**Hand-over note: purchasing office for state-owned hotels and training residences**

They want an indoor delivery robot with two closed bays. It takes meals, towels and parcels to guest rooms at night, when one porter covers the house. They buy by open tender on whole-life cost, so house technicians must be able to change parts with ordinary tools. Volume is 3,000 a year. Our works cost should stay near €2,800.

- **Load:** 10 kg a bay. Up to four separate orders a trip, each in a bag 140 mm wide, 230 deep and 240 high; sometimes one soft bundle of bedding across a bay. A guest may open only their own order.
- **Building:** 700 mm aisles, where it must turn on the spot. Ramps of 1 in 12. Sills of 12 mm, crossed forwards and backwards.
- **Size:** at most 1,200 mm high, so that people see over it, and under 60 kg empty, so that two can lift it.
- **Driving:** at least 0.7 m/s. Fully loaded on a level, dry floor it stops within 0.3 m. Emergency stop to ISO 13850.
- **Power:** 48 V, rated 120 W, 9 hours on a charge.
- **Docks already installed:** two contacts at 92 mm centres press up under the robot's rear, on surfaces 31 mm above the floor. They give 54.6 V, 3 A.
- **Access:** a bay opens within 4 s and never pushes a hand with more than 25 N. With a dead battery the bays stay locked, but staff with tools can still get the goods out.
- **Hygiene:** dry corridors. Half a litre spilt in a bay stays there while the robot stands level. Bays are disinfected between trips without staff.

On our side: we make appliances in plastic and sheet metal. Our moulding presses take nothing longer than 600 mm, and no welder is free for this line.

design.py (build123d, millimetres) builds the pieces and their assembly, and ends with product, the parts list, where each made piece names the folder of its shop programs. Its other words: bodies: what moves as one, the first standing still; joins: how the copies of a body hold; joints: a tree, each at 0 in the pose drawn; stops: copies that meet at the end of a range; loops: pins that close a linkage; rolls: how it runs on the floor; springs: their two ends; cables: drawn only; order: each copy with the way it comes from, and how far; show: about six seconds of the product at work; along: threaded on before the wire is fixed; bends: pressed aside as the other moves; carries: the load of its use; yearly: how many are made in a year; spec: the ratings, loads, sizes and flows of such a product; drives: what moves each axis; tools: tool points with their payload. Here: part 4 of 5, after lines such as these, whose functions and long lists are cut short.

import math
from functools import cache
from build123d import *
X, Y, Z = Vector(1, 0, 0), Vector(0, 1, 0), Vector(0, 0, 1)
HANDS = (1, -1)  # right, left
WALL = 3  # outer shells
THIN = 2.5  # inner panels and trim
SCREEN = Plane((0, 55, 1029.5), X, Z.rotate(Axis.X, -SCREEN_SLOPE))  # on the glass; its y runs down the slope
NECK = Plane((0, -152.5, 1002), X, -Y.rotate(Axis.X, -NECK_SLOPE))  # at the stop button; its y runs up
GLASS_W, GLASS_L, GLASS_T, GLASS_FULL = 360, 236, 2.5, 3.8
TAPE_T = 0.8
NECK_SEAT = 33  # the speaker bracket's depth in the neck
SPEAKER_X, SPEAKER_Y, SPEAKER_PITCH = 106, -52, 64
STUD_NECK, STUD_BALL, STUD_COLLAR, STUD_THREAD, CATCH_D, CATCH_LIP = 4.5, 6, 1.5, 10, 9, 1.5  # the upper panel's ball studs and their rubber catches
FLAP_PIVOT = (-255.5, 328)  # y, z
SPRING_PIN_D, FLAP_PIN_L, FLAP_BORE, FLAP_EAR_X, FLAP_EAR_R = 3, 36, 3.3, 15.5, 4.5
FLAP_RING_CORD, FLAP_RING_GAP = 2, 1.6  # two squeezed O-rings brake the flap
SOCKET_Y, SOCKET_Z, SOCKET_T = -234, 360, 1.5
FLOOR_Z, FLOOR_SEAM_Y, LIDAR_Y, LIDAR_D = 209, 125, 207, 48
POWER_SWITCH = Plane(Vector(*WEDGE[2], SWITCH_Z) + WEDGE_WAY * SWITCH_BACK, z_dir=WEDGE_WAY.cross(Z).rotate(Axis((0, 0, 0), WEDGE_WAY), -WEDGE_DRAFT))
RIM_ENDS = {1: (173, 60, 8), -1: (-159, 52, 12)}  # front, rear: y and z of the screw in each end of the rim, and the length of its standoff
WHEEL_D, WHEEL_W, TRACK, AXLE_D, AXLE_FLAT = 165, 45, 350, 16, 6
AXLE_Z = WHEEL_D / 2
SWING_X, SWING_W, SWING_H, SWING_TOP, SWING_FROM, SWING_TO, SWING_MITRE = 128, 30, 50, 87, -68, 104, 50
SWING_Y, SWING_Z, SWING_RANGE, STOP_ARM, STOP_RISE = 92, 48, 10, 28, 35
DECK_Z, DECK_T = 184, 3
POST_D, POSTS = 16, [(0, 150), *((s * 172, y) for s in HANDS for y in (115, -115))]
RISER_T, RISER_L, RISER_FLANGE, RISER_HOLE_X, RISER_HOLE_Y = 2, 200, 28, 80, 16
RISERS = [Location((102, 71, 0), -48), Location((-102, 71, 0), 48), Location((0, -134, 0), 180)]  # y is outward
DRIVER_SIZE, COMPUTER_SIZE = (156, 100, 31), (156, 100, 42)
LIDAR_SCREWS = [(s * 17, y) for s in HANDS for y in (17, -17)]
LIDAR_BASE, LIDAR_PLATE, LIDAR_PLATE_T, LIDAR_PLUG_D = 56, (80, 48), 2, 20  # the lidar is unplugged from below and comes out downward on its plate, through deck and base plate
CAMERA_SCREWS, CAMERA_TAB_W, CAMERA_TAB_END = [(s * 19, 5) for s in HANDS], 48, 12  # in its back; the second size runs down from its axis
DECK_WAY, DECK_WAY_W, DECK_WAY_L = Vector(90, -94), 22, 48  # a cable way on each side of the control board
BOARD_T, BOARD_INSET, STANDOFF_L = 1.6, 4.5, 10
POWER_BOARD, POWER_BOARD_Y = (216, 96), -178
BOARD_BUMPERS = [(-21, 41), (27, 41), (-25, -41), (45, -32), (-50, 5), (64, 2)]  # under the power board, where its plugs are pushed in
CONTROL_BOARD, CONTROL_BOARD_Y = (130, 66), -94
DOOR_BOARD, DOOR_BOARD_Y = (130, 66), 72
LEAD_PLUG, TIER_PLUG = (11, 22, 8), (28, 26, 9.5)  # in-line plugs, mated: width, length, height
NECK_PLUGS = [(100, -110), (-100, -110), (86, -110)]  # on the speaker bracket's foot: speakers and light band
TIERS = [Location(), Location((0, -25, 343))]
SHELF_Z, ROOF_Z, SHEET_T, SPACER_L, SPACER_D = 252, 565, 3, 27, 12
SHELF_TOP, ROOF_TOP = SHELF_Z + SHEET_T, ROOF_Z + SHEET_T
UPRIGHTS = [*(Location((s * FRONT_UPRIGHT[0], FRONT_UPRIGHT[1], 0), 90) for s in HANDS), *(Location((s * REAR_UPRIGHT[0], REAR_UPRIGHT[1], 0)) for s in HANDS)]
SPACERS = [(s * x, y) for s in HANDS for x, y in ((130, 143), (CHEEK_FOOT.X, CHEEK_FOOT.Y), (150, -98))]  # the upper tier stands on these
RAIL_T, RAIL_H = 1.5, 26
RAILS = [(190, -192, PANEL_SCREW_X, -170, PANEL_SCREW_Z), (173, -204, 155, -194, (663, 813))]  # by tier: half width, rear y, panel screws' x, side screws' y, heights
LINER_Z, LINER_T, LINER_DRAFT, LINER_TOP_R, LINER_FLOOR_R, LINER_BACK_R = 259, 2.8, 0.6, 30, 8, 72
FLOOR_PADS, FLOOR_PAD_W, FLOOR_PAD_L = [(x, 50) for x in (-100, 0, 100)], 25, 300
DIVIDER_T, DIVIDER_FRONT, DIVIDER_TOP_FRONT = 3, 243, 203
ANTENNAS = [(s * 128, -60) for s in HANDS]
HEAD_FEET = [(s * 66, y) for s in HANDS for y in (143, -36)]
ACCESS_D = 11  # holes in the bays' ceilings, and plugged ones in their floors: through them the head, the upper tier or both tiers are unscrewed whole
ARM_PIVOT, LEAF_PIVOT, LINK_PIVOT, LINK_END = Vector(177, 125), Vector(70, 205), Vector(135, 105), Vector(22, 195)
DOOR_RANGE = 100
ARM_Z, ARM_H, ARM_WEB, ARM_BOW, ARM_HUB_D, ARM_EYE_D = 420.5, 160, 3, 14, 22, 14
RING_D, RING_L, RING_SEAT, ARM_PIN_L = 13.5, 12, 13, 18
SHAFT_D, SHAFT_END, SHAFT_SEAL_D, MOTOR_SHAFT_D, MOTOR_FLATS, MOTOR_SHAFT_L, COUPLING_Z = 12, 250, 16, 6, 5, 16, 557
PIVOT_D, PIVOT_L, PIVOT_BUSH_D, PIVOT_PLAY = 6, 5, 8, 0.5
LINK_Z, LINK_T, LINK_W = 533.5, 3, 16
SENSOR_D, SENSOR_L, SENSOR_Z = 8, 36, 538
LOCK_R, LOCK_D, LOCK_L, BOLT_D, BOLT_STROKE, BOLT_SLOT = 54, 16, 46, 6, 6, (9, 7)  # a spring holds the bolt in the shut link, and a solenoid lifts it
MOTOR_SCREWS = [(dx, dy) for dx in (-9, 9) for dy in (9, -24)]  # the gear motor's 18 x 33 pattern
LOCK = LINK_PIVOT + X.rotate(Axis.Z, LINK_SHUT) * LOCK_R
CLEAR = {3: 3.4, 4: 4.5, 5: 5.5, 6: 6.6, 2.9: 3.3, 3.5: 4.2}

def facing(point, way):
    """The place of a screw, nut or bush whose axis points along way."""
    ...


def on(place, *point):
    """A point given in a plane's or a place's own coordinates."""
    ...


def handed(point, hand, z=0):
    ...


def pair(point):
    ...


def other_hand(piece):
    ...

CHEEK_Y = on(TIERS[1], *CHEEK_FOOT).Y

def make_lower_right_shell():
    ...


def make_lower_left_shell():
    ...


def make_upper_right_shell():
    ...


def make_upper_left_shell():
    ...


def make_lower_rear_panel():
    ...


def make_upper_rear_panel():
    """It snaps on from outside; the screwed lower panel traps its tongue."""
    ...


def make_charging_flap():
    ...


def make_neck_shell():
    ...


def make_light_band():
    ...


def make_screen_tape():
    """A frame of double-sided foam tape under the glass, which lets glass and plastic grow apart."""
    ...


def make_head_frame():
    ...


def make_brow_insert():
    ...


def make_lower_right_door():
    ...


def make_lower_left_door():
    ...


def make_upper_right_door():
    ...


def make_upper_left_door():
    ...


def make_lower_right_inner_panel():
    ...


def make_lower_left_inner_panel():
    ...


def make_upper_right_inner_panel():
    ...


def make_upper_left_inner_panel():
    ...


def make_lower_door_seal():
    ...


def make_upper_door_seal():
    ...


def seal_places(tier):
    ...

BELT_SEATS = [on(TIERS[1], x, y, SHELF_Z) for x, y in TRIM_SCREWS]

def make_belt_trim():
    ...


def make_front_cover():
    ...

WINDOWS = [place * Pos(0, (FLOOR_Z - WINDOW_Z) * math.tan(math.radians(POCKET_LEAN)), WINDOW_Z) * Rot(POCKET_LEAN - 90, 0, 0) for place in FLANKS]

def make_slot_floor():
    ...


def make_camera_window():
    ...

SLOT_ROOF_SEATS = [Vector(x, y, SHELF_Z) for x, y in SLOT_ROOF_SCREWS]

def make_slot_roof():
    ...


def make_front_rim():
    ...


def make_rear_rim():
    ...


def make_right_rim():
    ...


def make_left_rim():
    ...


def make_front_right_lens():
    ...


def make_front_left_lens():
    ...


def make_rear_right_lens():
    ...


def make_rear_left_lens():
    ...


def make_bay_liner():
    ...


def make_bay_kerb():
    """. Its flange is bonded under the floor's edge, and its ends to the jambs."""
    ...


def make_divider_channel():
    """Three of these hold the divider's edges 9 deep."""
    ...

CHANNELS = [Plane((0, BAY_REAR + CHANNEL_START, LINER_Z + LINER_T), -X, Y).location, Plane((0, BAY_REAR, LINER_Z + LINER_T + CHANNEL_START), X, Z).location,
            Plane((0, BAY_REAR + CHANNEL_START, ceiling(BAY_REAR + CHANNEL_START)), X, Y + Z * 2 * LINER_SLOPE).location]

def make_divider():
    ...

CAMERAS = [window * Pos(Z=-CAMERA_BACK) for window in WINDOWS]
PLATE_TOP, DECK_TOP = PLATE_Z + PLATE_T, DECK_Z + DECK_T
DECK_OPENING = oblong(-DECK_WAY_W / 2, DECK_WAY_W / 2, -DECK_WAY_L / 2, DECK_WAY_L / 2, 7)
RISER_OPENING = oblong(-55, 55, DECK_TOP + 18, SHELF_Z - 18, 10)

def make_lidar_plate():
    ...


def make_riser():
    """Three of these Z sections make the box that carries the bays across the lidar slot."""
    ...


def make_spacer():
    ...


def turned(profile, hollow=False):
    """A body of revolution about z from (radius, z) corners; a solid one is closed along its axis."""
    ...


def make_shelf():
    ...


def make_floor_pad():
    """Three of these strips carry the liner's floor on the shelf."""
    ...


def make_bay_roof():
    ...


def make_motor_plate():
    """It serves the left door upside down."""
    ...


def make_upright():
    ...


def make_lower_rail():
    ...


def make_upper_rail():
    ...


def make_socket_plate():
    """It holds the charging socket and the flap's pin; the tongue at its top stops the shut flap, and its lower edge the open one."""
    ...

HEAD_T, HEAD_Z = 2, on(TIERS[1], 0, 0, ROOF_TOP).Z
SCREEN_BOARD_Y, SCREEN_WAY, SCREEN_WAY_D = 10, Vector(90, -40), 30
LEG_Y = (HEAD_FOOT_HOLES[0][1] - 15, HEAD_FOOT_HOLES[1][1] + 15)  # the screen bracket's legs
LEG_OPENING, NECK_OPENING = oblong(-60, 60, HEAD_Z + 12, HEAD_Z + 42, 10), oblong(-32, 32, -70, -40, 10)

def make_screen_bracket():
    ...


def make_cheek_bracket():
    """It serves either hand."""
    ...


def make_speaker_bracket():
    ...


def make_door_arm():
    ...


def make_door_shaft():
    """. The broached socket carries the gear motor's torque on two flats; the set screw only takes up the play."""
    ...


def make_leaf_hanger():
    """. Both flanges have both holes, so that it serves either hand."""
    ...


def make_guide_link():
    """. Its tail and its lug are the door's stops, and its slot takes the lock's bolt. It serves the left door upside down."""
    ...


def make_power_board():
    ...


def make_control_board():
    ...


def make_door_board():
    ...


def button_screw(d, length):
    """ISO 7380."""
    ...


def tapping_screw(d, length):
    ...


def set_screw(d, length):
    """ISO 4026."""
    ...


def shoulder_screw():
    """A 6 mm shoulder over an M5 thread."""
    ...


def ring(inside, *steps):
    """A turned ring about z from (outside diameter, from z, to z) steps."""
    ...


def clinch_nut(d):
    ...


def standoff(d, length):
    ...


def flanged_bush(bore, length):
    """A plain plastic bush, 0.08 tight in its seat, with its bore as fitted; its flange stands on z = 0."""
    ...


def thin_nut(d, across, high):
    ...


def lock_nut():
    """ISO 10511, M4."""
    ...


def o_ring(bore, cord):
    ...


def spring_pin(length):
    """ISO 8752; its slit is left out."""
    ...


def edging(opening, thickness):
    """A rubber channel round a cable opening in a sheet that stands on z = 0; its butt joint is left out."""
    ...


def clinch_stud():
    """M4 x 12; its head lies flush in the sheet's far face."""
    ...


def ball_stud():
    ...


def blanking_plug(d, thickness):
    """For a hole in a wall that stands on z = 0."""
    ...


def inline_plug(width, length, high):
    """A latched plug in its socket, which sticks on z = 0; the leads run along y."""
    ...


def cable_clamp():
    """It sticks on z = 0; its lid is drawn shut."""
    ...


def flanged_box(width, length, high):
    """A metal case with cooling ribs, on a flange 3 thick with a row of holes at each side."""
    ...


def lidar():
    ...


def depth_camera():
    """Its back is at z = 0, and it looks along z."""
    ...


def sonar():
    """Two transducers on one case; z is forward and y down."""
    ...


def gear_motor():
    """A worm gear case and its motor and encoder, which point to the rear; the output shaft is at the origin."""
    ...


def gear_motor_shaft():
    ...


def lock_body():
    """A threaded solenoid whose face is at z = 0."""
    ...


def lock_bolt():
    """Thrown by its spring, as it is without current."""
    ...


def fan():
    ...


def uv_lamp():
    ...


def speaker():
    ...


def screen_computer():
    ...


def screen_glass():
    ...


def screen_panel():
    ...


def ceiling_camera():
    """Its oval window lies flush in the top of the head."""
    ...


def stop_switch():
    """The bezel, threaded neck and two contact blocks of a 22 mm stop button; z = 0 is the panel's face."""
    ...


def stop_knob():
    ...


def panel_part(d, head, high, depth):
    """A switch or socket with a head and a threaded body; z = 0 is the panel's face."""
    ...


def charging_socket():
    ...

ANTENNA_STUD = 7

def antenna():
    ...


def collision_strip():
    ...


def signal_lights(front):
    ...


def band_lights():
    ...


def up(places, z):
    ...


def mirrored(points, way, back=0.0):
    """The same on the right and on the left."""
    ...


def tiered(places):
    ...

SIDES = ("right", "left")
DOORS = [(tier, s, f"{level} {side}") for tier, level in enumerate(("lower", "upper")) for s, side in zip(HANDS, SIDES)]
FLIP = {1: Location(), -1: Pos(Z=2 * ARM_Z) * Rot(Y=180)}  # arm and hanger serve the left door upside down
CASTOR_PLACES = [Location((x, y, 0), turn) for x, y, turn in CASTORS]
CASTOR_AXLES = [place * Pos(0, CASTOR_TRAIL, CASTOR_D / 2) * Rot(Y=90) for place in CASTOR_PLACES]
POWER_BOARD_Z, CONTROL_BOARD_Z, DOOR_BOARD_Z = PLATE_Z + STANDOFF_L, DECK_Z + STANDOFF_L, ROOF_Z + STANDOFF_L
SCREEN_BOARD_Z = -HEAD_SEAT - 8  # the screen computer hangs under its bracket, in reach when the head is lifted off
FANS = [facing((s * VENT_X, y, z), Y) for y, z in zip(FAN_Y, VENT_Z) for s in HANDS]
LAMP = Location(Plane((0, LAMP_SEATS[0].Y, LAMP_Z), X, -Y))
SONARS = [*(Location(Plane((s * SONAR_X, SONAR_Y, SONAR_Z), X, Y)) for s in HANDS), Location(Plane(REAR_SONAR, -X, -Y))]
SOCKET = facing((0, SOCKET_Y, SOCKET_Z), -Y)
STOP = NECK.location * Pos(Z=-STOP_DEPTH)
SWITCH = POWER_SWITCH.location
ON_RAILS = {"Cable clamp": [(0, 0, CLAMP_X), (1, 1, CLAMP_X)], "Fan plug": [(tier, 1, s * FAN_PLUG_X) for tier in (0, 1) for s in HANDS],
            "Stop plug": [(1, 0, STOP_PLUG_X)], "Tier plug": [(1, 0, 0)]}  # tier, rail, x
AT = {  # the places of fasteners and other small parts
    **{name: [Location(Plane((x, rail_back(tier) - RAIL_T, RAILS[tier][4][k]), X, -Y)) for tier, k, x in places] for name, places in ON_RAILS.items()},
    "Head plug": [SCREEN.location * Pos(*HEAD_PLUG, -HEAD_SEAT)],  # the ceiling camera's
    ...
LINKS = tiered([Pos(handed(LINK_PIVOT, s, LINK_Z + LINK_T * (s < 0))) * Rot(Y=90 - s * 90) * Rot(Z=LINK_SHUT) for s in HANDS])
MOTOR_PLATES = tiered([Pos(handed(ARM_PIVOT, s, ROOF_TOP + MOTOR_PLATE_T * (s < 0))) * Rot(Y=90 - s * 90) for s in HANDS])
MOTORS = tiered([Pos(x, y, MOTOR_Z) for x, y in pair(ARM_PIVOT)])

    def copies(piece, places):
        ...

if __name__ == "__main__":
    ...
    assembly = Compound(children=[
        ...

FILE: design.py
        *copies(clinch_nut(4), AT["Floor nut"]),  # Floor nut
        *copies(edging(DECK_OPENING, DECK_T), [Pos(x, y, DECK_Z) for x, y in pair(DECK_WAY)]),  # Deck grommet
        Pos(0, POWER_BOARD_Y, POWER_BOARD_Z) * make_power_board(),  # Power board-1
        *copies(turned([(4, POWER_BOARD_Z - PLATE_TOP), (5, 0)]), AT["Board bumper"]),  # Board bumper
        Pos(0, CONTROL_BOARD_Y, CONTROL_BOARD_Z) * make_control_board(),  # Control board-1
        *copies(make_door_board(), tiered([Pos(0, DOOR_BOARD_Y, DOOR_BOARD_Z)])),  # Door board
        *copies(standoff(3, STANDOFF_L), AT["Board standoff"]),  # Board standoff
        *copies(button_screw(3, 8), AT["Board screw"]),  # Board screw
        Pos(Z=DECK_Z) * Rot(Y=180) * flanged_box(*DRIVER_SIZE),  # Motor driver-1
        Pos(Z=DECK_TOP) * flanged_box(*COMPUTER_SIZE),  # Navigation computer-1
        *copies(button_screw(3, 6), AT["Case screw"]),  # Case screw, thread lock
        Pos(0, LIDAR_Y, DECK_Z) * lidar(),  # Lidar-1
        Pos(0, LIDAR_Y, DECK_Z - LIDAR_PLATE_T) * make_lidar_plate(),  # Lidar plate-1
        *copies(button_screw(3, 6), AT["Lidar screw"]),  # Lidar screw, thread lock
        *copies(depth_camera(), CAMERAS),  # Depth camera
        *copies(button_screw(3, 8), AT["Sensor screw"]),  # Sensor screw
        *copies(make_riser(), RISERS),  # Riser
        RISERS[2] * Plane.XZ.offset(-RISER_T / 2).location * edging(RISER_OPENING, RISER_T),  # Riser grommet-1
        *copies(clinch_nut(5), AT["Riser nut"]),  # Riser nut
        *copies(button_screw(5, 8), AT["Riser screw"]),  # Riser screw, thread lock
        make_front_cover(),  # Front cover-1
        *copies(tapping_screw(3.5, 13), AT["Cover screw"]),  # Cover screw
        *copies(sonar(), SONARS),  # Sonar
        *copies(tapping_screw(2.9, 9.5), AT["Sonar screw"]),  # Sonar screw
        make_slot_floor(),  # Slot floor-1
        *copies(button_screw(4, 8), AT["Floor screw"]),  # Floor screw
        *copies(make_camera_window(), WINDOWS),  # Camera window
        SWITCH * panel_part(12, 15, 4, 24),  # Power switch-1
        SWITCH * Pos(Z=-THIN - 3) * thin_nut(12, 15, 3),  # Switch nut-1
        make_slot_roof(),  # Slot roof-1
        *copies(tapping_screw(2.9, 9.5), AT["Trim screw"]),  # Trim screw
        *copies(make_shelf(), TIERS),  # Shelf
        *copies(button_screw(5, 8), AT["Shelf screw"]),  # Shelf screw, thread lock
        *copies(make_upright(), tiered(UPRIGHTS)),  # Upright
        *copies(button_screw(5, 12), AT["Upright screw"]),  # Upright screw, thread lock
        *copies(make_lower_rail(), [Pos(Z=z) for z in RAILS[0][4]]),  # Lower rail
        *copies(make_upper_rail(), [Pos(Z=z) for z in RAILS[1][4]]),  # Upper rail
        *copies(cable_clamp(), AT["Cable clamp"]),  # Cable clamp
        *copies(inline_plug(*LEAD_PLUG), AT["Fan plug"]),  # Fan plug
        *copies(inline_plug(*LEAD_PLUG), AT["Head plug"]),  # Head plug
        *copies(inline_plug(*LEAD_PLUG), AT["Neck plug"]),  # Neck plug
        AT["Stop plug"][0] * inline_plug(*LEAD_PLUG),  # Stop plug-1
        AT["Tier plug"][0] * inline_plug(*TIER_PLUG),  # Tier plug-1
        *copies(clinch_nut(4), AT["Rail nut"]),  # Rail nut
        *copies(button_screw(4, 14), AT["Rail screw"]),  # Rail screw, thread lock
        *copies(standoff(4, LINER_Z - SHELF_Z), AT["Liner standoff"]),  # Liner standoff
        *copies(make_floor_pad(), tiered([Pos(x, y, SHELF_TOP) for x, y in FLOOR_PADS])),  # Floor pad
        *copies(make_bay_liner(), TIERS),  # Bay liner
        *copies(make_bay_kerb(), TIERS),  # Bay kerb
        *copies(button_screw(4, 8), AT["Liner screw"]),  # Liner screw
        *copies(blanking_plug(ACCESS_D, LINER_T), AT["Floor plug"]),  # Floor plug
        *copies(blanking_plug(CLEAR[5], SHEET_T), AT["Shelf plug"]),  # Shelf plug
        *copies(ring(SHAFT_D - 0.4, (SHAFT_SEAL_D + 1.6, -1, 0), (SHAFT_SEAL_D, 0, LINER_T), (SHAFT_SEAL_D + 4, LINER_T, LINER_T + 2)), AT["Shaft seal"]),  # Shaft seal
        *copies(make_divider_channel(), tiered(CHANNELS)),  # Divider channel
        *copies(standoff(3, DIVIDER_T), AT["Divider insert"]),  # Divider insert
        *copies(button_screw(3, 6), AT["Divider screw"]),  # Divider screw
        *copies(make_divider(), TIERS),  # Divider
        *copies(uv_lamp(), tiered([LAMP])),  # UV lamp
        *copies(tapping_screw(2.9, 9.5), AT["Lamp screw"]),  # Lamp screw
        *copies(make_bay_roof(), TIERS),  # Bay roof
        *copies(make_spacer(), AT["Spacer"]),  # Spacer
        *copies(button_screw(5, 10), AT["Spacer screw"]),  # Spacer screw, thread lock
        make_belt_trim(),  # Belt trim-1
        *copies(gear_motor(), MOTORS),  # Door motor
        *copies(gear_motor_shaft(), MOTORS),  # Door motor shaft
        *copies(make_motor_plate(), MOTOR_PLATES),  # Motor plate
        *copies(button_screw(3, 6), AT["Motor screw"]),  # Motor screw, thread lock
        *copies(clinch_stud(), AT["Motor stud"]),  # Motor stud
        *copies(lock_nut(), AT["Motor nut"]),  # Motor nut
        *copies(lock_body(), AT["Door lock"]),  # Door lock
        *copies(lock_bolt(), AT["Door lock"]),  # Lock bolt
        *copies(thin_nut(LOCK_D, 19, 3), AT["Lock nut"]),  # Lock nut
        *copies(turned([(SENSOR_D / 2, SENSOR_L), (SENSOR_D / 2, 0)]), AT["Door sensor"]),  # Door sensor
        *copies(thin_nut(8, 13, 4), AT["Sensor nut"]),  # Sensor nut
        *copies(flanged_bush(10, 4), AT["Shaft bush"]),  # Shaft bush
        *copies(make_door_shaft(), tiered([Pos(x, y) for x, y in pair(ARM_PIVOT)])),  # Door shaft
        *copies(set_screw(4, 4), AT["Coupling set screw"]),  # Coupling set screw, thread lock
        *copies(make_door_arm(), tiered(FLIP.values())),  # Door arm
        *copies(ring(SHAFT_D - 0.08, (RING_D + 0.08, 0, RING_L)), AT["Tolerance ring"]),  # Tolerance ring
        *copies(spring_pin(ARM_PIN_L), AT["Arm pin"]),  # Arm pin
        *copies(make_guide_link(), LINKS),  # Guide link
        *copies(flanged_bush(6, 4), AT["Link bush"]),  # Link bush
        *copies(shoulder_screw(), AT["Link pivot"]),  # Link pivot, thread lock
        *copies(make_leaf_hanger(), tiered(FLIP.values())),  # Leaf hanger
        *copies(flanged_bush(6, 4), AT["Leaf bush"]),  # Leaf bush
        *copies(shoulder_screw(), AT["Leaf pivot"]),  # Leaf pivot, thread lock
        *copies(tapping_screw(3.5, 9.5), AT["Hanger screw"]),  # Hanger screw
        make_lower_right_door(),  # Lower right door-1
        make_lower_left_door(),  # Lower left door-1
        make_upper_right_door(),  # Upper right door-1
        make_upper_left_door(),  # Upper left door-1
        make_lower_right_inner_panel(),  # Lower right inner panel-1
        make_lower_left_inner_panel(),  # Lower left inner panel-1
        make_upper_right_inner_panel(),  # Upper right inner panel-1
        make_upper_left_inner_panel(),  # Upper left inner panel-1
        *copies(tapping_screw(2.9, 9.5), AT["Leaf screw"]),  # Leaf screw
        *copies(make_lower_door_seal(), seal_places(0)),  # Lower door seal
        *copies(make_upper_door_seal(), seal_places(1)),  # Upper door seal
        make_lower_right_shell(),  # Lower right shell-1
        make_lower_left_shell(),  # Lower left shell-1
        make_upper_right_shell(),  # Upper right shell-1
        make_upper_left_shell(),  # Upper left shell-1
        *copies(tapping_screw(3.5, 22), AT["Front shell screw"]),  # Front shell screw
        *copies(tapping_screw(3.5, 13), AT["Rear shell screw"]),  # Rear shell screw
        *copies(tapping_screw(3.5, 13), AT["Skirt screw"]),  # Skirt screw
        make_lower_rear_panel(),  # Lower rear panel-1
        *copies(clinch_nut(4), AT["Panel nut"]),  # Panel nut
        *copies(button_screw(4, 8), AT["Panel screw"]),  # Panel screw
        make_upper_rear_panel(),  # Upper rear panel-1
        *copies(ball_stud(), AT["Panel stud"]),  # Panel stud
        *copies(ring(STUD_NECK, (CATCH_D + 1.6, -CATCH_LIP, 0), (CATCH_D, 0, RAIL_T), (CATCH_D + 3, RAIL_T, RAIL_T + CATCH_LIP)), AT["Panel catch"]),  # Panel catch
        *copies(fan(), FANS),  # Fan
        *copies(tapping_screw(3.5, 22), AT["Fan screw"]),  # Fan screw
        make_socket_plate(),  # Socket plate-1
        *copies(tapping_screw(3.5, 9.5), AT["Socket plate screw"]),  # Socket plate screw
        SOCKET * charging_socket(),  # Charging socket-1
        SOCKET * Pos(Z=-SOCKET_T - 3) * thin_nut(16, 19, 3),  # Socket nut-1
        make_charging_flap(),  # Charging flap-1
        facing((-FLAP_PIN_L / 2, *FLAP_PIVOT), X) * spring_pin(FLAP_PIN_L),  # Flap pin-1
        *copies(o_ring(SPRING_PIN_D, FLAP_RING_CORD), mirrored([(FLAP_EAR_X, *FLAP_PIVOT)], -X, FLAP_RING_GAP / 2)),  # Flap friction ring
        make_brow_insert(),  # Brow insert-1
        *copies(tapping_screw(2.9, 9.5), AT["Insert screw"]),  # Insert screw
        make_speaker_bracket(),  # Speaker bracket-1
        NECK.location * Pos(Z=-NECK_SEAT - HEAD_T) * edging(NECK_OPENING, HEAD_T),  # Neck grommet-1
        make_screen_bracket(),  # Screen bracket-1
        Plane.XZ.offset(-LEG_Y[1] - HEAD_T / 2).location * edging(LEG_OPENING, HEAD_T),  # Leg grommet-1
        *copies(ring(SCREEN_WAY_D - 2, (SCREEN_WAY_D + 1.6, -1, 0), (SCREEN_WAY_D, 0, HEAD_T), (SCREEN_WAY_D + 4, HEAD_T, HEAD_T + 1)), AT["Screen grommet"]),  # Screen grommet
        *copies(make_cheek_bracket(), [Pos(0, CHEEK_Y) * Rot(Z=90 - s * 90) for s in HANDS]),  # Cheek bracket
        *copies(clinch_nut(5), AT["Foot nut"]),  # Foot nut
        *copies(button_screw(5, 8), AT["Foot screw"]),  # Foot screw, thread lock
        *copies(tapping_screw(3.5, 13), AT["Cheek screw"]),  # Cheek screw
        *copies(clinch_nut(4), AT["Bracket nut"]),  # Bracket nut
        *copies(button_screw(4, 8), AT["Bracket screw"]),  # Bracket screw, thread lock
        *copies(speaker(), [NECK.location * Pos(s * SPEAKER_X, SPEAKER_Y, -NECK_SEAT) for s in HANDS]),  # Speaker
        *copies(clinch_nut(3), AT["Speaker nut"]),  # Speaker nut
        *copies(button_screw(3, 6), AT["Speaker screw"]),  # Speaker screw
        make_neck_shell(),  # Neck shell-1
        *copies(tapping_screw(3.5, 13), AT["Neck screw"]),  # Neck screw
        make_light_band(),  # Light band-1
        band_lights(),  # Band LED strip-1
        STOP * stop_switch(),  # Stop switch-1
        STOP * stop_knob(),  # Stop button-1
        STOP * Pos(Z=-WALL - 5) * thin_nut(22, 27, 5),  # Stop switch nut-1
        *copies(antenna(), [TIERS[1] * p for p in up(ANTENNAS, ROOF_TOP)]),  # Antenna
        *copies(clinch_nut(6), AT["Antenna nut"]),  # Antenna nut
        *copies(standoff(3, 8), AT["Screen standoff"]),  # Screen standoff
        SCREEN.location * Pos(0, SCREEN_BOARD_Y, SCREEN_BOARD_Z) * Rot(Y=180) * screen_computer(),  # Screen computer-1
        make_head_frame(),  # Head frame-1
        *copies(clinch_nut(4), AT["Head nut"]),  # Head nut
        *copies(button_screw(4, 8), AT["Head screw"]),  # Head screw
        ceiling_camera(),  # Ceiling camera-1
        *copies(tapping_screw(2.9, 9.5), AT["Camera screw"]),  # Camera screw
        SCREEN.location * Pos(Z=-GLASS_T - TAPE_T) * make_screen_tape(),  # Screen tape-1
        SCREEN.location * screen_glass(),  # Screen glass-1
        SCREEN.location * screen_panel(),  # Screen panel-1
        make_front_rim(),  # Front rim-1
        *copies(tapping_screw(3.5, 13), AT["Front rim screw"]),  # Front rim screw
        make_rear_rim(),  # Rear rim-1
        make_right_rim(),  # Right rim-1
        make_left_rim(),  # Left rim-1
        *copies(button_screw(4, 8), AT["Rim screw"]),  # Rim screw
        *copies(standoff(4, RIM_ENDS[1][2]), AT["Front rim standoff"]),  # Front rim standoff
        *copies(standoff(4, RIM_ENDS[-1][2]), AT["Rear rim standoff"]),  # Rear rim standoff
        collision_strip(),  # Collision strip-1
        make_front_right_lens(),  # Front right lens-1
        make_front_left_lens(),  # Front left lens-1
        make_rear_right_lens(),  # Rear right lens-1
        make_rear_left_lens(),  # Rear left lens-1
        signal_lights(True),  # Front right LED strip-1
        other_hand(signal_lights(True)),  # Front left LED strip-1
        signal_lights(False),  # Rear right LED strip-1
        other_hand(signal_lights(False)),  # Rear left LED strip-1
    ])


# ---------------------------------------------------------------- the product
WHITE, BLACK, GREY = "#f3f1ec plastic", "#141416 plastic", "#77787b plastic"


def made(name, material, finish, **more):
    return {name: {"folder": name.lower().replace(" ", "_"), "material": material, "finish": finish, **more}}


def bought(name, what, finish, material, grams, **more):
    return {name: {"bought": what, "finish": finish, "material": material, "grams": grams, **more}}


def thread(male, d, pitch, z0, z1, at=(0, 0)):
    return {"male": male, "d": d, "pitch": pitch, "from": [*at, z0], "to": [*at, z1]}


HUB_MOTOR = "6.5 inch brushless hub servo motor 48 V 150 W, direct drive, with ball bearings, Hall sensors and a 4096 count encoder"
CASTOR = "twin-wheel swivel castor 75 mm with ball-race head, 50 kg"
DOOR_MOTOR = "worm gear motor 24 V 5 W 600:1, self-locking, with Hall encoder and suppression capacitors"
DOOR_LOCK = "solenoid bolt M16 x 1, 24 V 1.5 W, power to unlock, with locking spring, bolt contact and release cord"
DISPLAY = "11.6 inch touch display 1920 x 1080, 12 V 6 W, with cover glass"
STOP_BUTTON = "emergency stop button 22 mm, red on a yellow ring, latching, two normally closed contacts"

STANDARD = {
    "ISO7380 M3x6": ["Case screw", "Speaker screw", "Lidar screw", "Motor screw"], "ISO7380 M3x8": ["Board screw", "Sensor screw"],
    "ISO7380 M4x8": ["Tray screw", "Strap screw", "Floor screw", "Bracket screw", "Head screw", "Rim screw", "Panel screw"], "ISO7380 M4x14": ["Rail screw"], "ISO7380 M4x20": ["Carrier screw"],
    "ISO7380 M5x8": ["Riser screw", "Shelf screw", "Foot screw"], "ISO7380 M5x10": ["Spacer screw"], "ISO7380 M5x12": ["Seat screw", "Upright screw"],
    "ISO7380 M6x12": ["Castor screw", "Clevis screw"], "ISO7380 M6x16": ["Post screw"], "ISO4762 M6x25": ["Cap screw"], "ISO4026 M4x4": ["Coupling set screw"],
    "TAPPING 2.9x9.5": ["Sonar screw", "Trim screw", "Lamp screw", "Leaf screw", "Insert screw", "Camera screw"], "TAPPING 3.5x22": ["Fan screw", "Front shell screw"],
    "TAPPING 3.5x9.5": ["Hanger screw", "Socket plate screw"],
    "TAPPING 3.5x13": ["Contact screw", "Cover screw", "Front rim screw", "Rear shell screw", "Skirt screw", "Neck screw", "Cheek screw"],
    "CLINCH M3": ["Speaker nut"], "CLINCH M4": ["Floor nut", "Rail nut", "Panel nut", "Bracket nut", "Head nut"], "CLINCH M5": ["Deck nut", "Riser nut", "Foot nut"], "CLINCH M6": ["Plate nut", "Antenna nut"],
    "STANDOFF M3x8": ["Screen standoff"], "STANDOFF M3x10": ["Board standoff"], "STANDOFF M4x7": ["Liner standoff"], "DIN6799 8": ["Pin clip"], "ISO4035 M8x1": ["Sensor nut"],
    "STANDOFF M4x8": ["Front rim standoff"], "STANDOFF M4x12": ["Rear rim standoff"], "STUD M4x12": ["Motor stud"], "ISO10511 M4": ["Motor nut"], "ORING 3x2": ["Flap friction ring"],
}
# What turns or shakes is bought with a dry locking patch on its thread
LOCKED = ("Castor screw", "Clevis screw", "Cap screw", "Seat screw", "Post screw", "Tray screw", "Strap screw", "Carrier screw", "Case screw", "Riser screw", "Shelf screw", "Upright screw",
          "Rail screw", "Spacer screw", "Foot screw", "Bracket screw", "Motor screw", "Lidar screw", "Coupling set screw", "Leaf pivot", "Link pivot")


def title(name):
    return f"{name}, thread lock" if name in LOCKED else name


LEAVES = [f"{name.capitalize()} {part}" for _, _, name in DOORS for part in ("door", "inner panel")]
CORNERS = [f"{end} {side}" for end in ("Front", "Rear") for side in SIDES]
PIECES = [
    *(made(name, "ABS", WHITE) for name in (*LEAVES, "Lower right shell", "Lower left shell", "Upper right shell", "Upper left shell", "Lower rear panel", "Upper rear panel",
                                            "Neck shell", "Head frame", "Front cover", "Charging flap", "Bay liner", "Bay kerb", "Divider", "Divider channel")),
    *(made(name, "ABS", BLACK) for name in ("Belt trim", "Brow insert", "Front rim", "Rear rim", "Right rim", "Left rim")),
    *(made(name, "ABS", GREY) for name in ("Slot floor", "Slot roof")),
    made("Light band", "PC", "#a3a0bd plastic"), *(made(f"{corner} lens", "PC", "#16226b plastic") for corner in CORNERS), made("Camera window", "acrylic", BLACK),
    *(made(name, "mild steel S235", "black paint") for name in ("Base plate", "Deck")), made("Clevis", "mild steel S235", "zinc steel"),
    *(made(name, "steel DC01", "zinc steel") for name in ("Battery tray", "Battery strap", "Riser", "Lower rail", "Upper rail", "Socket plate", "Leaf hanger", "Guide link", "Cheek bracket", "Lidar plate", "Motor plate")),
    *(made(name, "aluminium 5052-H32", "aluminium") for name in ("Shelf", "Bay roof", "Screen bracket", "Speaker bracket")),
    *(made(name, "aluminium 6061-T6", "aluminium") for name in ("Swing arm", "Axle cap", "Deck post", "Spacer")),
    made("Upright", "aluminium 6063-T6", "aluminium"), made("Door arm", "aluminium 6063-T6", "white paint"),
    made("Swing pin", "free-cutting steel 11SMnPb30", "zinc steel"), made("Door shaft", "stainless steel 303", "stainless steel"),
    made("Spring seat", "acetal (POM)", BLACK), made("Contact carrier", "acetal (POM)", BLACK), made("Dock contact", "brass C260", "nickel"),
    made("Suspension spring", "spring steel", "blackened steel"), *(made(name, "foam", "black foam") for name in ("Battery pad", "Floor pad", "Screen tape", "Lower door seal", "Upper door seal")),
    *(made(name, "FR4", "green") for name in ("Power board", "Control board", "Door board")),
    *({title(name): {"bought": size, **({"finish": "blackened steel"} if name in ("Panel screw", "Rim screw") else {})}} for size, names in STANDARD.items() for name in names),
    bought("Hub motor stator", HUB_MOTOR, "steel", "steel", 1500), bought("Hub motor rotor", HUB_MOTOR, "black paint", "aluminium", 1100), bought("Tyre", HUB_MOTOR, "black rubber", "rubber", 400),
    bought("Castor plate", CASTOR, "zinc steel", "steel", 250),
    bought("Castor fork", CASTOR, BLACK, "PA6-GF30", 90), bought("Castor wheel", CASTOR, "#2b2b2d plastic", "PA6", 190),
    bought("Swing bush", "flanged plain bush 10 x 12 x 10", "#5a5a55 plastic", "acetal (POM)", 1), bought("Shaft bush", "flanged plain bush 10 x 12 x 4", "#5a5a55 plastic", "acetal (POM)", 0.5),
    *(bought(name, "flanged plain bush 6 x 8 x 4", "#5a5a55 plastic", "acetal (POM)", 0.2) for name in ("Leaf bush", "Link bush")),
    *(bought(title(name), "precision shoulder screw 6 x 5, M5 x 8", "stainless steel", "stainless steel", 5, threads=[thread(True, 5, 0.8, -PIVOT_L, -PIVOT_L - 8)]) for name in ("Leaf pivot", "Link pivot")),
    bought("Flap pin", "spring pin ISO 8752 3 x 36", "stainless steel", "stainless steel", 1.3), bought("Arm pin", "spring pin ISO 8752 3 x 18", "stainless steel", "stainless steel", 0.7),
    bought("Tolerance ring", "torque-limiting tolerance ring 12 x 13.5 x 12, slips at 0.55 to 0.8 N m", "stainless steel", "stainless spring steel 301", 0.8),  # its waves are left out
    bought("Panel stud", "ball stud 6 mm with a 3.5 mm tapping thread", "zinc steel", "steel", 2.5, threads=[thread(True, 3.5, -1.3, 0, -STUD_THREAD)]),
    bought("Panel catch", "rubber catch grommet for a 6 mm ball stud", "black rubber", "rubber EPDM", 0.4), bought("Shaft seal", "sealing grommet for a 12 mm shaft, 16 mm hole", "grey rubber", "silicone", 0.9),
    bought("Liner screw", "sealing screw M4 x 8, button head with a captive O-ring", "stainless steel", "stainless steel", 1.2, threads=[thread(True, 4, 0.7, 0, -8)]),  # its ring is left out
    bought("Divider insert", "press-in insert M3 x 3 for plastic", "nickel", "brass", 0.2, threads=[thread(False, 3, 0.5, 0, DIVIDER_T)]),
    bought("Divider screw", "security screw M3 x 6, button head with a pinned socket", "stainless steel", "stainless steel", 0.5, threads=[thread(True, 3, 0.5, 0, -6)]),
    bought("Floor plug", "blanking grommet for an 11 mm hole", "white rubber", "silicone", 0.6), bought("Shelf plug", "blanking grommet for a 5.5 mm hole", "black rubber", "rubber EPDM", 0.2),
    *(bought(f"{place} plug", "keyed in-line connector pair with latch and self-adhesive base", "white plastic", "PA6", 3) for place in ("Fan", "Stop", "Head", "Neck")),
    bought("Tier plug", "row of three keyed in-line connector pairs with latches and self-adhesive base", "white plastic", "PA6", 9),
    bought("Grommet", "push-in cable grommet 9 x 14 x 4", "black rubber", "rubber EPDM", 1), bought("Screen grommet", "push-in cable grommet 28 x 30 x 2", "black rubber", "rubber EPDM", 1),
    *(bought(f"{place} grommet", "grommet strip, cut to length", "black rubber", "rubber EPDM", 1.5) for place in ("Deck", "Riser", "Neck", "Leg")),
    bought("Cable clamp", "self-adhesive flat cable clamp 46 x 6.5", GREY, "PA6", 3), bought("Board bumper", "self-adhesive nylon board rest 10 x 6", "white plastic", "PA6", 0.5),
    bought("Battery", "lithium-ion battery 48 V 12 Ah with protection board and thermistor", "#24407a plastic", "ABS", 3900),
    bought("Motor driver", "dual hub servo driver 48 V, 2 x 15 A, CAN, with a quick-stop input", "black paint", "aluminium", 450),
    bought("Navigation computer", "fanless computer 12 V 15 W with Ethernet, USB and RS-232", "aluminium", "aluminium", 800),
    bought("Screen computer", "single-board computer 12 V 6 W with display and audio outputs, Wi-Fi and 4G", "green", "FR4", 110),
    bought("Lidar", "lidar scanner 270 degrees, class 1, 12 V 3 W", BLACK, "ABS", 170, threads=[thread(False, 3, 0.5, 0, 8, at) for at in LIDAR_SCREWS]),
    bought("Depth camera", "wide-angle stereo depth camera, field 127 x 80 degrees, USB 5 V 2 W", BLACK, "aluminium", 45, threads=[thread(False, 3, 0.5, 0, 8, at) for at in CAMERA_SCREWS]),
    bought("Sonar", "ultrasonic sensor with two transducers, 5 V", BLACK, "ABS", 25), bought("Ceiling camera", "infrared camera module, USB 5 V 1 W", BLACK, "ABS", 25),
    bought("Door motor", DOOR_MOTOR, "zinc steel", "zinc", 165, threads=[thread(False, 3, 0.5, 0, 6, at) for at in MOTOR_SCREWS]), bought("Door motor shaft", DOOR_MOTOR, "steel", "steel", 15),
    bought("Door lock", DOOR_LOCK, "nickel", "steel", 45, threads=[thread(True, LOCK_D, 1, 0, LOCK_L)]), bought("Lock bolt", DOOR_LOCK, "stainless steel", "stainless steel", 10),
    bought("Door sensor", "inductive proximity switch M8, 24 V, 3 mm range", "nickel", "brass", 14, threads=[thread(True, SENSOR_D, 1, 0, SENSOR_L)]),
    bought("Fan", "fan 60 x 15, 24 V 1.5 W", BLACK, "PBT-GF30", 45), bought("UV lamp", "ultraviolet LED lamp 24 V 3 W", "aluminium", "aluminium", 35),
    bought("Speaker", "boxed speaker 4 ohm 3 W", BLACK, "ABS", 35), bought("Antenna", "stub antenna with an M6 stud", BLACK, "ABS", 15, threads=[thread(True, 6, 1, 0, -ANTENNA_STUD)]),
    bought("Screen glass", DISPLAY, "#08080a plastic", "glass", 450), bought("Screen panel", DISPLAY, "#141c55 plastic", "glass", 400),
    # The strokes of the stop button and the power switch, and the fans' turning, are inside those units and are no joints here
    bought("Stop switch", STOP_BUTTON, "#f2c200 plastic", "PC", 35, threads=[thread(True, 22, 1, 0, -14)]), bought("Stop button", STOP_BUTTON, "#c4161c plastic", "PC", 6),
    bought("Stop switch nut", "panel nut M22 x 1", BLACK, "PA6", 2, threads=[thread(False, 22, 1, 0, 5)]),
    bought("Power switch", "latching push switch 12 mm, 60 V 2 A", "stainless steel", "stainless steel", 10, threads=[thread(True, 12, 0.75, 0, -16)]),
    bought("Switch nut", "panel nut M12 x 0.75", "nickel", "brass", 2, threads=[thread(False, 12, 0.75, 0, 3)]),
    bought("Charging socket", "GX16 panel socket, 2 poles, 125 V 7 A", "nickel", "zinc", 12, threads=[thread(True, 16, 1, 0, -10)]),
    *(bought(name, "panel nut M16 x 1", "nickel", "brass", 3, threads=[thread(False, 16, 1, 0, 3)]) for name in ("Socket nut", "Lock nut")),
    bought("Collision strip", "self-adhesive safety edge with a normally closed contact", "black rubber", "rubber EPDM", 70),
    bought("Band LED strip", "self-adhesive addressable LED strip 5 V 3 W", "white plastic", "silicone", 12),
    *(bought(f"{corner} LED strip", "self-adhesive addressable LED strip 5 V 0.5 W", "white plastic", "silicone", 2) for corner in CORNERS),
]


def named(name, first=1, count=1):
    return [f"{title(name)}-{k}" for k in range(first, first + count)]


def share(name, k, of):
    """The k-th of so many equal shares of a small part's copies."""
    count = len(AT[name]) // of
    return named(name, k * count + 1, count)


def put(names, way=None, travel=30, **more):
    return {"put": [names] if isinstance(names, str) else names, **({"from": list(way), "travel": travel} if way is not None else {}), **more}


def fit(name, names=None, travel=25):
    """Steps that put small parts in along their own axes."""
    steps = {}
    for copy in names or named(name, 1, len(AT[name])):
        way = AT[name][int(copy.rpartition("-")[2]) - 1].z_axis.direction
        steps.setdefault(tuple(round(v, 4) + 0.0 for v in way), []).append(copy)
    return [put(copies, way, travel) for way, copies in steps.items()]


def reach_in(name, names, travel, to, out):
    """Steps for screws inside a bay: each comes from outside, across to its axis."""
    places = [AT[name][int(copy.rpartition("-")[2]) - 1] for copy in names]
    return [put(copy, path=[list(place.z_axis.direction * travel), *([list(to(place.position))] if to else []), list(out)]) for copy, place in zip(names, places)]


def group(name, *steps):
    return {"group": name, "steps": [s for step in steps for s in (step if isinstance(step, list) else [step])]}


def pressed(name, names, into):
    return [[copy, into, "press"] for copy in names or named(name, 1, len(AT[name]))]


POST_SPACER, LEAF_SPACER = len(SPACERS) + 1, len(SPACERS) + len(DOORS) + 1  # the first spacer that carries a guide link on a roof, and on a leaf; their screws are numbered len(SPACERS) higher
BODY_LIST, JOINTS, STOPS, LOOPS, DRIVES, JOINS = {"frame": ["Base plate-1"]}, [], [], [], [], []


def hinge(name, on_body, body, copies, at, axis, **more):
    BODY_LIST[body] = copies
    JOINTS.append({"name": name, "type": "hinge", "on": on_body, "moves": body, "at": list(at), "axis": list(axis), **more})


for k, (s, side) in enumerate(zip(HANDS, SIDES), 1):
    hinge(f"{side} suspension", "frame", f"{side} swing arm",
          [f"{title(name)}-{k}" for name in ("Swing arm", "Hub motor stator", "Axle cap", "Spring seat", "Seat screw")] + share("Swing bush", k - 1, 2) + share("Cap screw", k - 1, 2),
          (s * SWING_X, SWING_Y, SWING_Z), -X, range=[-SWING_RANGE, SWING_RANGE])  # the wheel drops when the castors climb a sill
    STOPS += [{"joint": f"{side} suspension", "at": at, "between": [f"Swing arm-{k}", f"Swing pin-{2 * k}"]} for at in (-SWING_RANGE, SWING_RANGE)]
    hinge(f"{side} wheel", f"{side} swing arm", f"{side} wheel", [f"Hub motor rotor-{k}", f"Tyre-{k}"], (s * TRACK / 2, 0, AXLE_Z), -X)
    DRIVES.append({"joint": f"{side} wheel", "by": [f"Hub motor stator-{k}", f"Hub motor rotor-{k}"], "rated": 5, "peak": 12, "speed": 556, "brake": False})
    JOINS += pressed("Swing bush", share("Swing bush", k - 1, 2), f"Swing arm-{k}") + [[f"Battery pad-{k}", f"Battery strap-{k}", "glue"], [f"Camera window-{k}", "Slot floor-1", "glue"]]
for k, (corner, place, axle) in enumerate(zip(CORNERS, CASTOR_PLACES, CASTOR_AXLES), 1):
    hinge(f"{corner.lower()} swivel", "frame", f"{corner.lower()} fork", [f"Castor fork-{k}"], on(place, 0, 0, 85), Z)
    hinge(f"{corner.lower()} castor", f"{corner.lower()} fork", f"{corner.lower()} castor wheel", [f"Castor wheel-{k}"], axle.position, -X)
    JOINS += [[f"{corner} {part}-1", f"{corner.split()[0]} rim-1", "glue"] for part in ("lens", "LED strip")]
for k, (tier, s, name) in enumerate(DOORS):
    point = lambda p, z: on(TIERS[tier], *handed(p, s, z))
    link_pivots, seal = share("Link pivot", k, 4), f"{name.split()[0].capitalize()} door seal-{k % 2 + 1}"
    hinge(f"{name} door", "frame", f"{name} door arm", [f"{title(part)}-{k + 1}" for part in ("Door arm", "Door shaft", "Door motor shaft", "Coupling set screw")]
          + share("Tolerance ring", k, 4) + share("Arm pin", k, 4) + share("Leaf pivot", k, 4), point(ARM_PIVOT, ARM_Z), -Z * s, range=[0, DOOR_RANGE], after={f"{name} lock": BOLT_STROKE})
    hinge(f"{name} leaf", f"{name} door arm", f"{name} leaf", [f"{name.capitalize()} door-1", f"{name.capitalize()} inner panel-1", f"Leaf hanger-{k + 1}", f"Spacer-{LEAF_SPACER + k}", link_pivots[1], seal]
          + named("Spacer screw", LEAF_SPACER + len(SPACERS) + k) + share("Leaf bush", k, 4) + share("Hanger screw", k, 4) + share("Leaf screw", k, 4), point(LEAF_PIVOT, ARM_Z), Z * s)
    hinge(f"{name} link", "frame", f"{name} guide link", [f"Guide link-{k + 1}", *share("Link bush", k, 4)], point(LINK_PIVOT, LINK_Z + LINK_T / 2), -Z * s)
    # Leaf and link have no range of their own: this pin holds them to about 90 degrees
    LOOPS.append({"between": [f"{name} guide link", f"{name} leaf"], "at": list(point(LINK_END, LINK_Z + LINK_T / 2)), "axis": list(Z)})
    DRIVES.append({"joint": f"{name} door", "by": [f"Door motor-{k + 1}", f"Door motor shaft-{k + 1}"], "rated": 1.4, "peak": 2, "speed": 36, "brake": True})
    JOINS += pressed("Leaf bush", share("Leaf bush", k, 4), f"Leaf hanger-{k + 1}") + pressed("Link bush", share("Link bush", k, 4), f"Guide link-{k + 1}")
    JOINS += [join for part in ("Door shaft", "Door arm") for join in pressed("Tolerance ring", share("Tolerance ring", k, 4), f"{part}-{k + 1}")]
    JOINS += [*pressed("Arm pin", share("Arm pin", k, 4), f"Door shaft-{k + 1}"), [seal, f"{name.capitalize()} inner panel-1", "glue"]]
    STOPS += [{"joint": f"{name} door", "at": at, "between": [f"Guide link-{k + 1}", f"Door shaft-{k + 1}"]} for at in (0, DOOR_RANGE)]
    lock = [f"Door lock-{k + 1}", f"Lock bolt-{k + 1}"]
    BODY_LIST[f"{name} bolt"] = lock[1:]
    JOINTS.append({"name": f"{name} lock", "type": "slide", "on": "frame", "moves": f"{name} bolt", "at": list(point(LOCK, SENSOR_Z)), "axis": list(Z), "range": [0, BOLT_STROKE],
                   "holds_by": lock})  # the spring inside the lock holds its bolt down
    STOPS += [{"joint": f"{name} lock", "at": at, "between": lock} for at in (0, BOLT_STROKE)]
    DRIVES.append({"joint": f"{name} lock", "by": lock, "rated": 0.5, "peak": 2, "speed": 100, "brake": False})
hinge("charging flap", "frame", "charging flap", ["Charging flap-1"], (0, *FLAP_PIVOT), X, range=[0, 90], holds_by=["Flap friction ring-1", "Charging flap-1"])
STOPS += [{"joint": "charging flap", "at": at, "between": ["Charging flap-1", "Socket plate-1"]} for at in (0, 90)]
for tier, level in enumerate(("lower", "upper")):
    JOINS += pressed("Divider insert", named("Divider insert", tier + 1), f"Divider-{tier + 1}")
    JOINS += (pressed("Liner standoff", share("Liner standoff", tier, 2), f"Shelf-{tier + 1}") + pressed("Shaft bush", share("Shaft bush", 2 * tier, 4), f"Shelf-{tier + 1}")
              + pressed("Shaft bush", share("Shaft bush", 2 * tier + 1, 4), f"Bay roof-{tier + 1}") + pressed("Board standoff", share("Board standoff", 2 + tier, 4), f"Bay roof-{tier + 1}"))
    JOINS += pressed("Motor stud", share("Motor stud", tier, 2), f"Bay roof-{tier + 1}") + [[channel, f"Bay liner-{tier + 1}", "glue"] for channel in named("Divider channel", 3 * tier + 1, 3)]
    JOINS += [[f"Bay kerb-{tier + 1}", f"Bay liner-{tier + 1}", "glue"]] + [[pad, f"Shelf-{tier + 1}", "glue"] for pad in named("Floor pad", tier * len(FLOOR_PADS) + 1, len(FLOOR_PADS))]
    for k in (0, 1):
        JOINS += pressed("Rail nut", share("Rail nut", 2 * tier + k, 4), f"{level.capitalize()} rail-{k + 1}")
# "press" on nuts, studs and standoffs: they are clinched into the sheet; "glue" on pads, seals, tape, strips, bumpers, plugs and clamps: they are self-adhesive
JOINS += [
    *pressed("Plate nut", None, "Base plate-1"), *pressed("Deck nut", None, "Deck-1"), *pressed("Floor nut", None, "Deck-1"),
    *pressed("Antenna nut", None, "Bay roof-2"), *pressed("Bracket nut", None, "Bay roof-2"), *pressed("Foot nut", named("Foot nut", 3, len(HEAD_FEET)), "Screen bracket-1"),
    *([f"{name}-{n}", f"{('Lower', 'Upper')[tier]} rail-{k + 1}", "glue"] for name, places in ON_RAILS.items() for n, (tier, k, _) in enumerate(places, 1)),
    ["Head plug-1", "Screen bracket-1", "glue"], *([copy, "Speaker bracket-1", "glue"] for copy in named("Neck plug", 1, len(NECK_PLUGS))), *([f"Panel stud-{k}", f"Panel catch-{k}", "snap"] for k in range(1, 5)),
    *pressed("Front rim standoff", None, "Base plate-1"), *pressed("Rear rim standoff", None, "Base plate-1"),
    *([bumper, "Base plate-1", "glue"] for bumper in named("Board bumper", 1, len(BOARD_BUMPERS))),
    *pressed("Board standoff", share("Board standoff", 0, 4), "Base plate-1"), *pressed("Board standoff", share("Board standoff", 1, 4), "Deck-1"),
    *(join for k in range(3) for join in pressed("Riser nut", share("Riser nut", k, 3), f"Riser-{k + 1}")),
    *([f"Foot nut-{k}", f"Cheek bracket-{k}", "press"] for k in (1, 2)), *pressed("Head nut", None, "Screen bracket-1"),
    *([f"Panel nut-{k + 1}", f"Lower rail-{k % 2 + 1}", "press"] for k in range(4)),
    *pressed("Screen standoff", None, "Screen bracket-1"), *pressed("Speaker nut", None, "Speaker bracket-1"),
    ["Flap pin-1", "Socket plate-1", "press"], ["Light band-1", "Neck shell-1", "glue"], ["Band LED strip-1", "Neck shell-1", "glue"],
    ["Screen tape-1", "Head frame-1", "glue"], ["Screen glass-1", "Screen tape-1", "glue"], ["Collision strip-1", "Front rim-1", "glue"],
]


def tier_frame(tier):
    """A shelf with its uprights and rails, built on the bench."""
    level, holder, steps = ("Lower", "Upper")[tier], ("Panel nut", "Panel catch")[tier], []
    for k in (0, 1):
        nuts = fit(holder, [f"{holder}-{k + 1}", f"{holder}-{k + 3}"], 10)
        stuck = [put(f"{name}-{n}", -Y) for name, places in ON_RAILS.items() for n, place in enumerate(places, 1) if place[:2] == (tier, k)]
        steps += [group(f"{level} rail {k + 1}", put(f"{level} rail-{k + 1}"), fit("Rail nut", share("Rail nut", 2 * tier + k, 4), 10), nuts, stuck), put(f"@{level} rail {k + 1}", -Y)]
    belt = [*fit("Shelf plug"), put("Belt trim-1", -Z), *fit("Trim screw", named("Trim screw", len(SLOT_ROOF_SEATS) + 1, len(BELT_SEATS)))] if tier else []
    return group(f"{level} frame", put(f"Shelf-{tier + 1}"), put(share("Liner standoff", tier, 2), -Z), fit("Shaft bush", share("Shaft bush", 2 * tier, 4)),
                 put(named("Upright", 4 * tier + 1, 4), Z), fit("Upright screw", share("Upright screw", 2 * tier, 4)), steps, fit("Rail screw", share("Rail screw", tier, 2)), belt)


def screen_mount():
    return [group("screen bracket", put("Screen bracket-1"), fit("Foot nut", named("Foot nut", 3, len(HEAD_FEET)), 10), fit("Head nut", travel=10), put(named("Screen standoff", 1, 4), SCREEN.z_dir),
                  fit("Screen grommet"), fit("Head plug"), put("Leg grommet-1", -Y), put("Screen computer-1", path=[list(-SCREEN.z_dir * 5), list(X * 240)]),
                  fit("Board screw", share("Board screw", 4, 5), 120)),
            put("@screen bracket", Z, 80), *fit("Foot screw", named("Foot screw", 3, len(HEAD_FEET)))]


def tier_gear(tier):
    """The liner, the door arms and the roof. Each motor then goes into its shaft, which centres it before its nuts are tightened."""
    insert = [put("Brow insert-1", Y), *fit("Insert screw")] if tier else []
    floor, back, top = named("Divider channel", 3 * tier + 1, 3)
    steps = [put(named("Floor pad", tier * len(FLOOR_PADS) + 1, len(FLOOR_PADS)), Z),
             group(f"liner {tier + 1}", put(f"Bay liner-{tier + 1}"), put(back, Y, 400), put(floor, path=[[0, 0, 5], [0, 400, 0]]), put(top, path=[[0, 0, -5], [0, 400, 0]]),
                   put(f"Bay kerb-{tier + 1}", -Z), fit("Shaft seal", share("Shaft seal", tier, 2)), fit("Floor plug", share("Floor plug", tier, 2)), put(f"UV lamp-{tier + 1}", -Y), fit("Lamp screw", share("Lamp screw", tier, 2)), insert),
             put(f"@liner {tier + 1}", path=[[0, 0, 5], [0, 420, 0]]), *fit("Liner screw", share("Liner screw", tier, 2))]
    doors = (2 * tier + 1, 2 * tier + 2)
    for k in doors:
        steps += [group(f"door arm {k}", put(f"Door arm-{k}"), put(f"Door shaft-{k}", -Z, 240), fit("Tolerance ring", share("Tolerance ring", k - 1, 4), 110), fit("Arm pin", share("Arm pin", k - 1, 4))),
                  put(f"@door arm {k}", path=[[0, 0, 18], [0, 170, 0]])]
    mounts = [*fit("Antenna nut"), *fit("Bracket nut"), put(named("Antenna", 1, 2), Z)] if tier else [put(named("Spacer", 1, len(SPACERS)), Z), *fit("Spacer screw", named("Spacer screw", 1, len(SPACERS)))]
    steps += [group(f"roof {tier + 1}", put(f"Bay roof-{tier + 1}"), put(share("Board standoff", 2 + tier, 4) + share("Motor stud", tier, 2), -Z), fit("Shaft bush", share("Shaft bush", 2 * tier + 1, 4)),
                    put(named("Spacer", POST_SPACER + 2 * tier, 2), -Z), fit("Spacer screw", named("Spacer screw", POST_SPACER + len(SPACERS) + 2 * tier, 2)),
                    fit("Door sensor", share("Door sensor", tier, 2), 40), fit("Sensor nut", share("Sensor nut", tier, 2)),
                    *(put([f"Door lock-{k}", f"Lock bolt-{k}"], Z, 40) for k in doors), fit("Lock nut", share("Lock nut", tier, 2)),
                    put(f"Door board-{tier + 1}", Z), fit("Board screw", share("Board screw", 2 + tier, 5)), mounts),
              put(f"@roof {tier + 1}", Z, 60), *fit("Upright screw", share("Upright screw", 2 * tier + 1, 4))]
    for k, s in zip(doors, HANDS):
        steps += [group(f"motor {k}", put([f"Door motor-{k}", f"Door motor shaft-{k}"]), put(f"Motor plate-{k}", -Z), fit("Motor screw", share("Motor screw", k - 1, 4))),
                  put(f"@motor {k}", Z), *fit("Coupling set screw", named("Coupling set screw", k)), *fit("Motor nut", share("Motor nut", k - 1, 4)),
                  group(f"link {k}", put(f"Guide link-{k}"), fit("Link bush", share("Link bush", k - 1, 4))), put(f"@link {k}", path=[[0, 0, -20], [-40 * s, -10, 0], [0, 250, 0]]),
                  *fit("Link pivot", share("Link pivot", k - 1, 4)[:1])]
    return steps + (screen_mount() if tier else [])


def wheel_set(k):
    s = HANDS[k - 1]
    return [group(f"wheel set {k}", put(f"Swing arm-{k}"), fit("Swing bush", share("Swing bush", k - 1, 2)), put([f"Hub motor stator-{k}", f"Hub motor rotor-{k}", f"Tyre-{k}"], X * s, 50),
                  put(f"Axle cap-{k}", Z), fit("Cap screw", share("Cap screw", k - 1, 2), 35), put(f"Spring seat-{k}", Z), fit("Seat screw", named("Seat screw", k))),
            put(f"@wheel set {k}", -Z, 130), *fit("Swing pin", share("Swing pin", k - 1, 2), 48), put(share("Pin clip", k - 1, 2), -Z, 25)]


def leaf(k):
    tier, s, name = *DOORS[k][:2], DOORS[k][2].capitalize()
    seal = f"{name.split()[0]} door seal-{k % 2 + 1}"
    gap = lambda p: on(TIERS[tier], s * 95, 175) - Vector(p.X, p.Y, TIERS[tier].position.Z)  # open from above, between the leaf and the liner's header
    return [group(f"leaf {k + 1}", put(f"{name} door-1"), put(f"{name} inner panel-1", -Y, 170), fit("Leaf screw", share("Leaf screw", k, 4)), put(seal, -X * s),
                  group(f"hanger {k + 1}", put(f"Leaf hanger-{k + 1}"), fit("Leaf bush", share("Leaf bush", k, 4)), put(f"Spacer-{LEAF_SPACER + k}", Z), fit("Spacer screw", named("Spacer screw", LEAF_SPACER + len(SPACERS) + k))),
                  put(f"@hanger {k + 1}", -Y, 100), fit("Hanger screw", share("Hanger screw", k, 4))),
            put(f"@leaf {k + 1}", Y, 220), *reach_in("Leaf pivot", share("Leaf pivot", k, 4), 16, gap, Z * 400), *reach_in("Link pivot", share("Link pivot", k, 4)[1:], 16, gap, Z * 400)]


def shell(tier, k):
    if not tier:
        return [put(f"Lower {SIDES[k]} shell-1", X * HANDS[k], 100)]
    return [group(f"upper shell {k + 1}", put(f"Upper {SIDES[k]} shell-1"), group(f"cheek {k + 1}", put(f"Cheek bracket-{k + 1}"), fit("Foot nut", named("Foot nut", k + 1), 10)),
                  put(f"@cheek {k + 1}", -X * HANDS[k], 70), fit("Cheek screw", share("Cheek screw", k, 2), 50)),
            put(f"@upper shell {k + 1}", X * HANDS[k], 100), *reach_in("Foot screw", named("Foot screw", k + 1), 25, None, Y * 300)]


def tier_skin(tier):
    """The side shells, screwed from inside, then the divider and the leaves."""
    return [*shell(tier, 0), *shell(tier, 1),
            *reach_in("Front shell screw", share("Front shell screw", tier, 2), 165, None, Y * 300), *fit("Rear shell screw", share("Rear shell screw", tier, 2)),
            *([] if tier else fit("Skirt screw")), group(f"divider {tier + 1}", put(f"Divider-{tier + 1}"), fit("Divider insert", named("Divider insert", tier + 1))),
            put(f"@divider {tier + 1}", Y, 420), *reach_in("Divider screw", named("Divider screw", tier + 1), 25, None, Y * 300), *leaf(2 * tier), *leaf(2 * tier + 1)]


def rim_set(end, way):
    lenses = [put(f"{end} {side} {part}-1", way, 120) for side in SIDES for part in ("LED strip", "lens")]
    return [group(f"{end} rim", put(f"{end} rim-1"), lenses, [put("Collision strip-1", Y, 130)] if way.Y > 0 else []), put(f"@{end} rim", way, 140)]


# The harness is laid as each tier goes on; panels, neck, head and display are plugged in before they go on, and the battery last.
# The leaves' pivots are driven with the arms swung out, clear of the sills; the steps show them shut
# Without current the bays stay locked. Cords behind the screwed rear panels lift the bolts, and the doors pull open on their clutches; leaves, head and tiers are then unscrewed from inside the bays
ORDER = group(
    "robot",
    put("Base plate-1"), fit("Plate nut"), put(share("Board standoff", 0, 4), -Z), [put([f"Front rim standoff-{k}", f"Rear rim standoff-{k}"], -X * s) for k, s in enumerate(HANDS, 1)],
    fit("Grommet"), put(named("Clevis", 1, 2), -Z, 70), fit("Clevis screw", travel=60), wheel_set(1), wheel_set(2),
    group("contact block", put("Contact carrier-1"), put(named("Dock contact", 1, 2), Y), fit("Contact screw")), put("@contact block", -Y), fit("Carrier screw"),
    group("front", put("Front cover-1"), put(named("Sonar", 1, 2), -Y, 130), fit("Sonar screw", named("Sonar screw", 1, 2))), put("@front", Y, 160), fit("Cover screw"),
    put(named("Deck post", 1, len(POSTS)), Z), fit("Post screw", share("Post screw", 0, 2)),
    [put([f"Castor plate-{k}", f"Castor fork-{k}", f"Castor wheel-{k}"], -Z, 110) for k in range(1, 5)], fit("Castor screw", travel=110),
    [step for k in (1, 2) for step in (group(f"strap {k}", put(f"Battery strap-{k}"), put(f"Battery pad-{k}", -Z)), put(f"@strap {k}", Z, 100))], fit("Strap screw"),
    fit("Board bumper"), put("Power board-1", Z), fit("Board screw", share("Board screw", 0, 5)), put(named("Suspension spring", 1, 2), Z, 100),
    group("deck", put("Deck-1"), fit("Deck nut"), fit("Floor nut"), put(named("Deck grommet", 1, 2), Z), put(share("Board standoff", 1, 4), -Z), put(named("Spring seat", 3, 2), -Z), fit("Seat screw", named("Seat screw", 3, 2)), put("Motor driver-1", -Z),
          put("Navigation computer-1", Z), fit("Case screw"), put(named("Depth camera", 1, 2), Z), fit("Sensor screw", share("Sensor screw", 1, 2)),
          put("Control board-1", Z), fit("Board screw", share("Board screw", 1, 5))),
    put("@deck", Z, 80), fit("Post screw", share("Post screw", 1, 2)),
    [step for k in (1, 2, 3) for step in (group(f"riser {k}", put(f"Riser-{k}"), fit("Riser nut", share("Riser nut", k - 1, 3))), put(f"@riser {k}", Z, 80))], fit("Riser screw"),
    put("Riser grommet-1", -Y),
    group("slot floor", put("Slot floor-1"), [put(f"Camera window-{k + 1}", WINDOWS[k].z_axis.direction, 20) for k in (0, 1)], put("Power switch-1", POWER_SWITCH.z_dir), put("Switch nut-1", -POWER_SWITCH.z_dir)),
    put("@slot floor", Z, 90), fit("Floor screw"),
    put("Slot roof-1", Z), tier_frame(0), put("@Lower frame", Z), fit("Shelf screw"), fit("Trim screw", named("Trim screw", 1, len(SLOT_ROOF_SEATS))), tier_gear(0), tier_skin(0),
    tier_frame(1), put("@Upper frame", Z, 50), fit("Spacer screw", named("Spacer screw", len(SPACERS) + 1, len(SPACERS))),
    tier_gear(1), tier_skin(1),
    group("neck", put("Speaker bracket-1"), fit("Speaker nut"), fit("Neck plug"), put("Neck grommet-1", NECK.z_dir), put(named("Speaker", 1, 2), NECK.z_dir), fit("Speaker screw"),
          group("neck shell", put("Neck shell-1"), put(["Stop switch-1", "Stop button-1"], NECK.z_dir, 60), put("Stop switch nut-1", -NECK.z_dir, 40),
                put("Band LED strip-1", NECK.z_dir, 160), put("Light band-1", NECK.z_dir, 180)), put("@neck shell", NECK.z_dir, 250), fit("Neck screw")),
    put("@neck", NECK.z_dir, 330), fit("Bracket screw"),
    group("head", put("Head frame-1"), put("Ceiling camera-1", -SCREEN.z_dir, 50), fit("Camera screw")), put("@head", SCREEN.z_dir, 70), fit("Head screw", travel=45),
    put("Screen tape-1", SCREEN.z_dir), put(["Screen glass-1", "Screen panel-1"], SCREEN.z_dir),
    rim_set("Front", Y), rim_set("Rear", -Y), put("Right rim-1", X, 40), put("Left rim-1", -X, 40), fit("Rim screw", travel=35), fit("Front rim screw"),
    group("lidar", put("Lidar-1"), put("Lidar plate-1", -Z), fit("Sensor screw", share("Sensor screw", 0, 2))), put("@lidar", -Z, 220), fit("Lidar screw", travel=160),
    group("upper back", put("Upper rear panel-1"), fit("Panel stud"), put(named("Fan", 3, 2), Y), fit("Fan screw", share("Fan screw", 1, 2))), put("@upper back", -Y, 70),
    group("battery", put("Battery tray-1"), put("Battery-1", Z, 100)), put("@battery", -Z, 130), fit("Tray screw", travel=70),
    group("lower back", put("Lower rear panel-1"), put("Sonar-3", Y, 70), fit("Sonar screw", named("Sonar screw", 3)), put(named("Fan", 1, 2), Y), fit("Fan screw", share("Fan screw", 0, 2)),
          group("flap", put("Socket plate-1"), put("Charging socket-1", -Y), put("Socket nut-1", Y), put("Charging flap-1", -Y), put(named("Flap friction ring", 1, 2), -Z), put("Flap pin-1", X, 45)), put("@flap", Y, 70), fit("Socket plate screw")),
    put("@lower back", -Y, 90), fit("Panel screw", travel=50),
)["steps"]
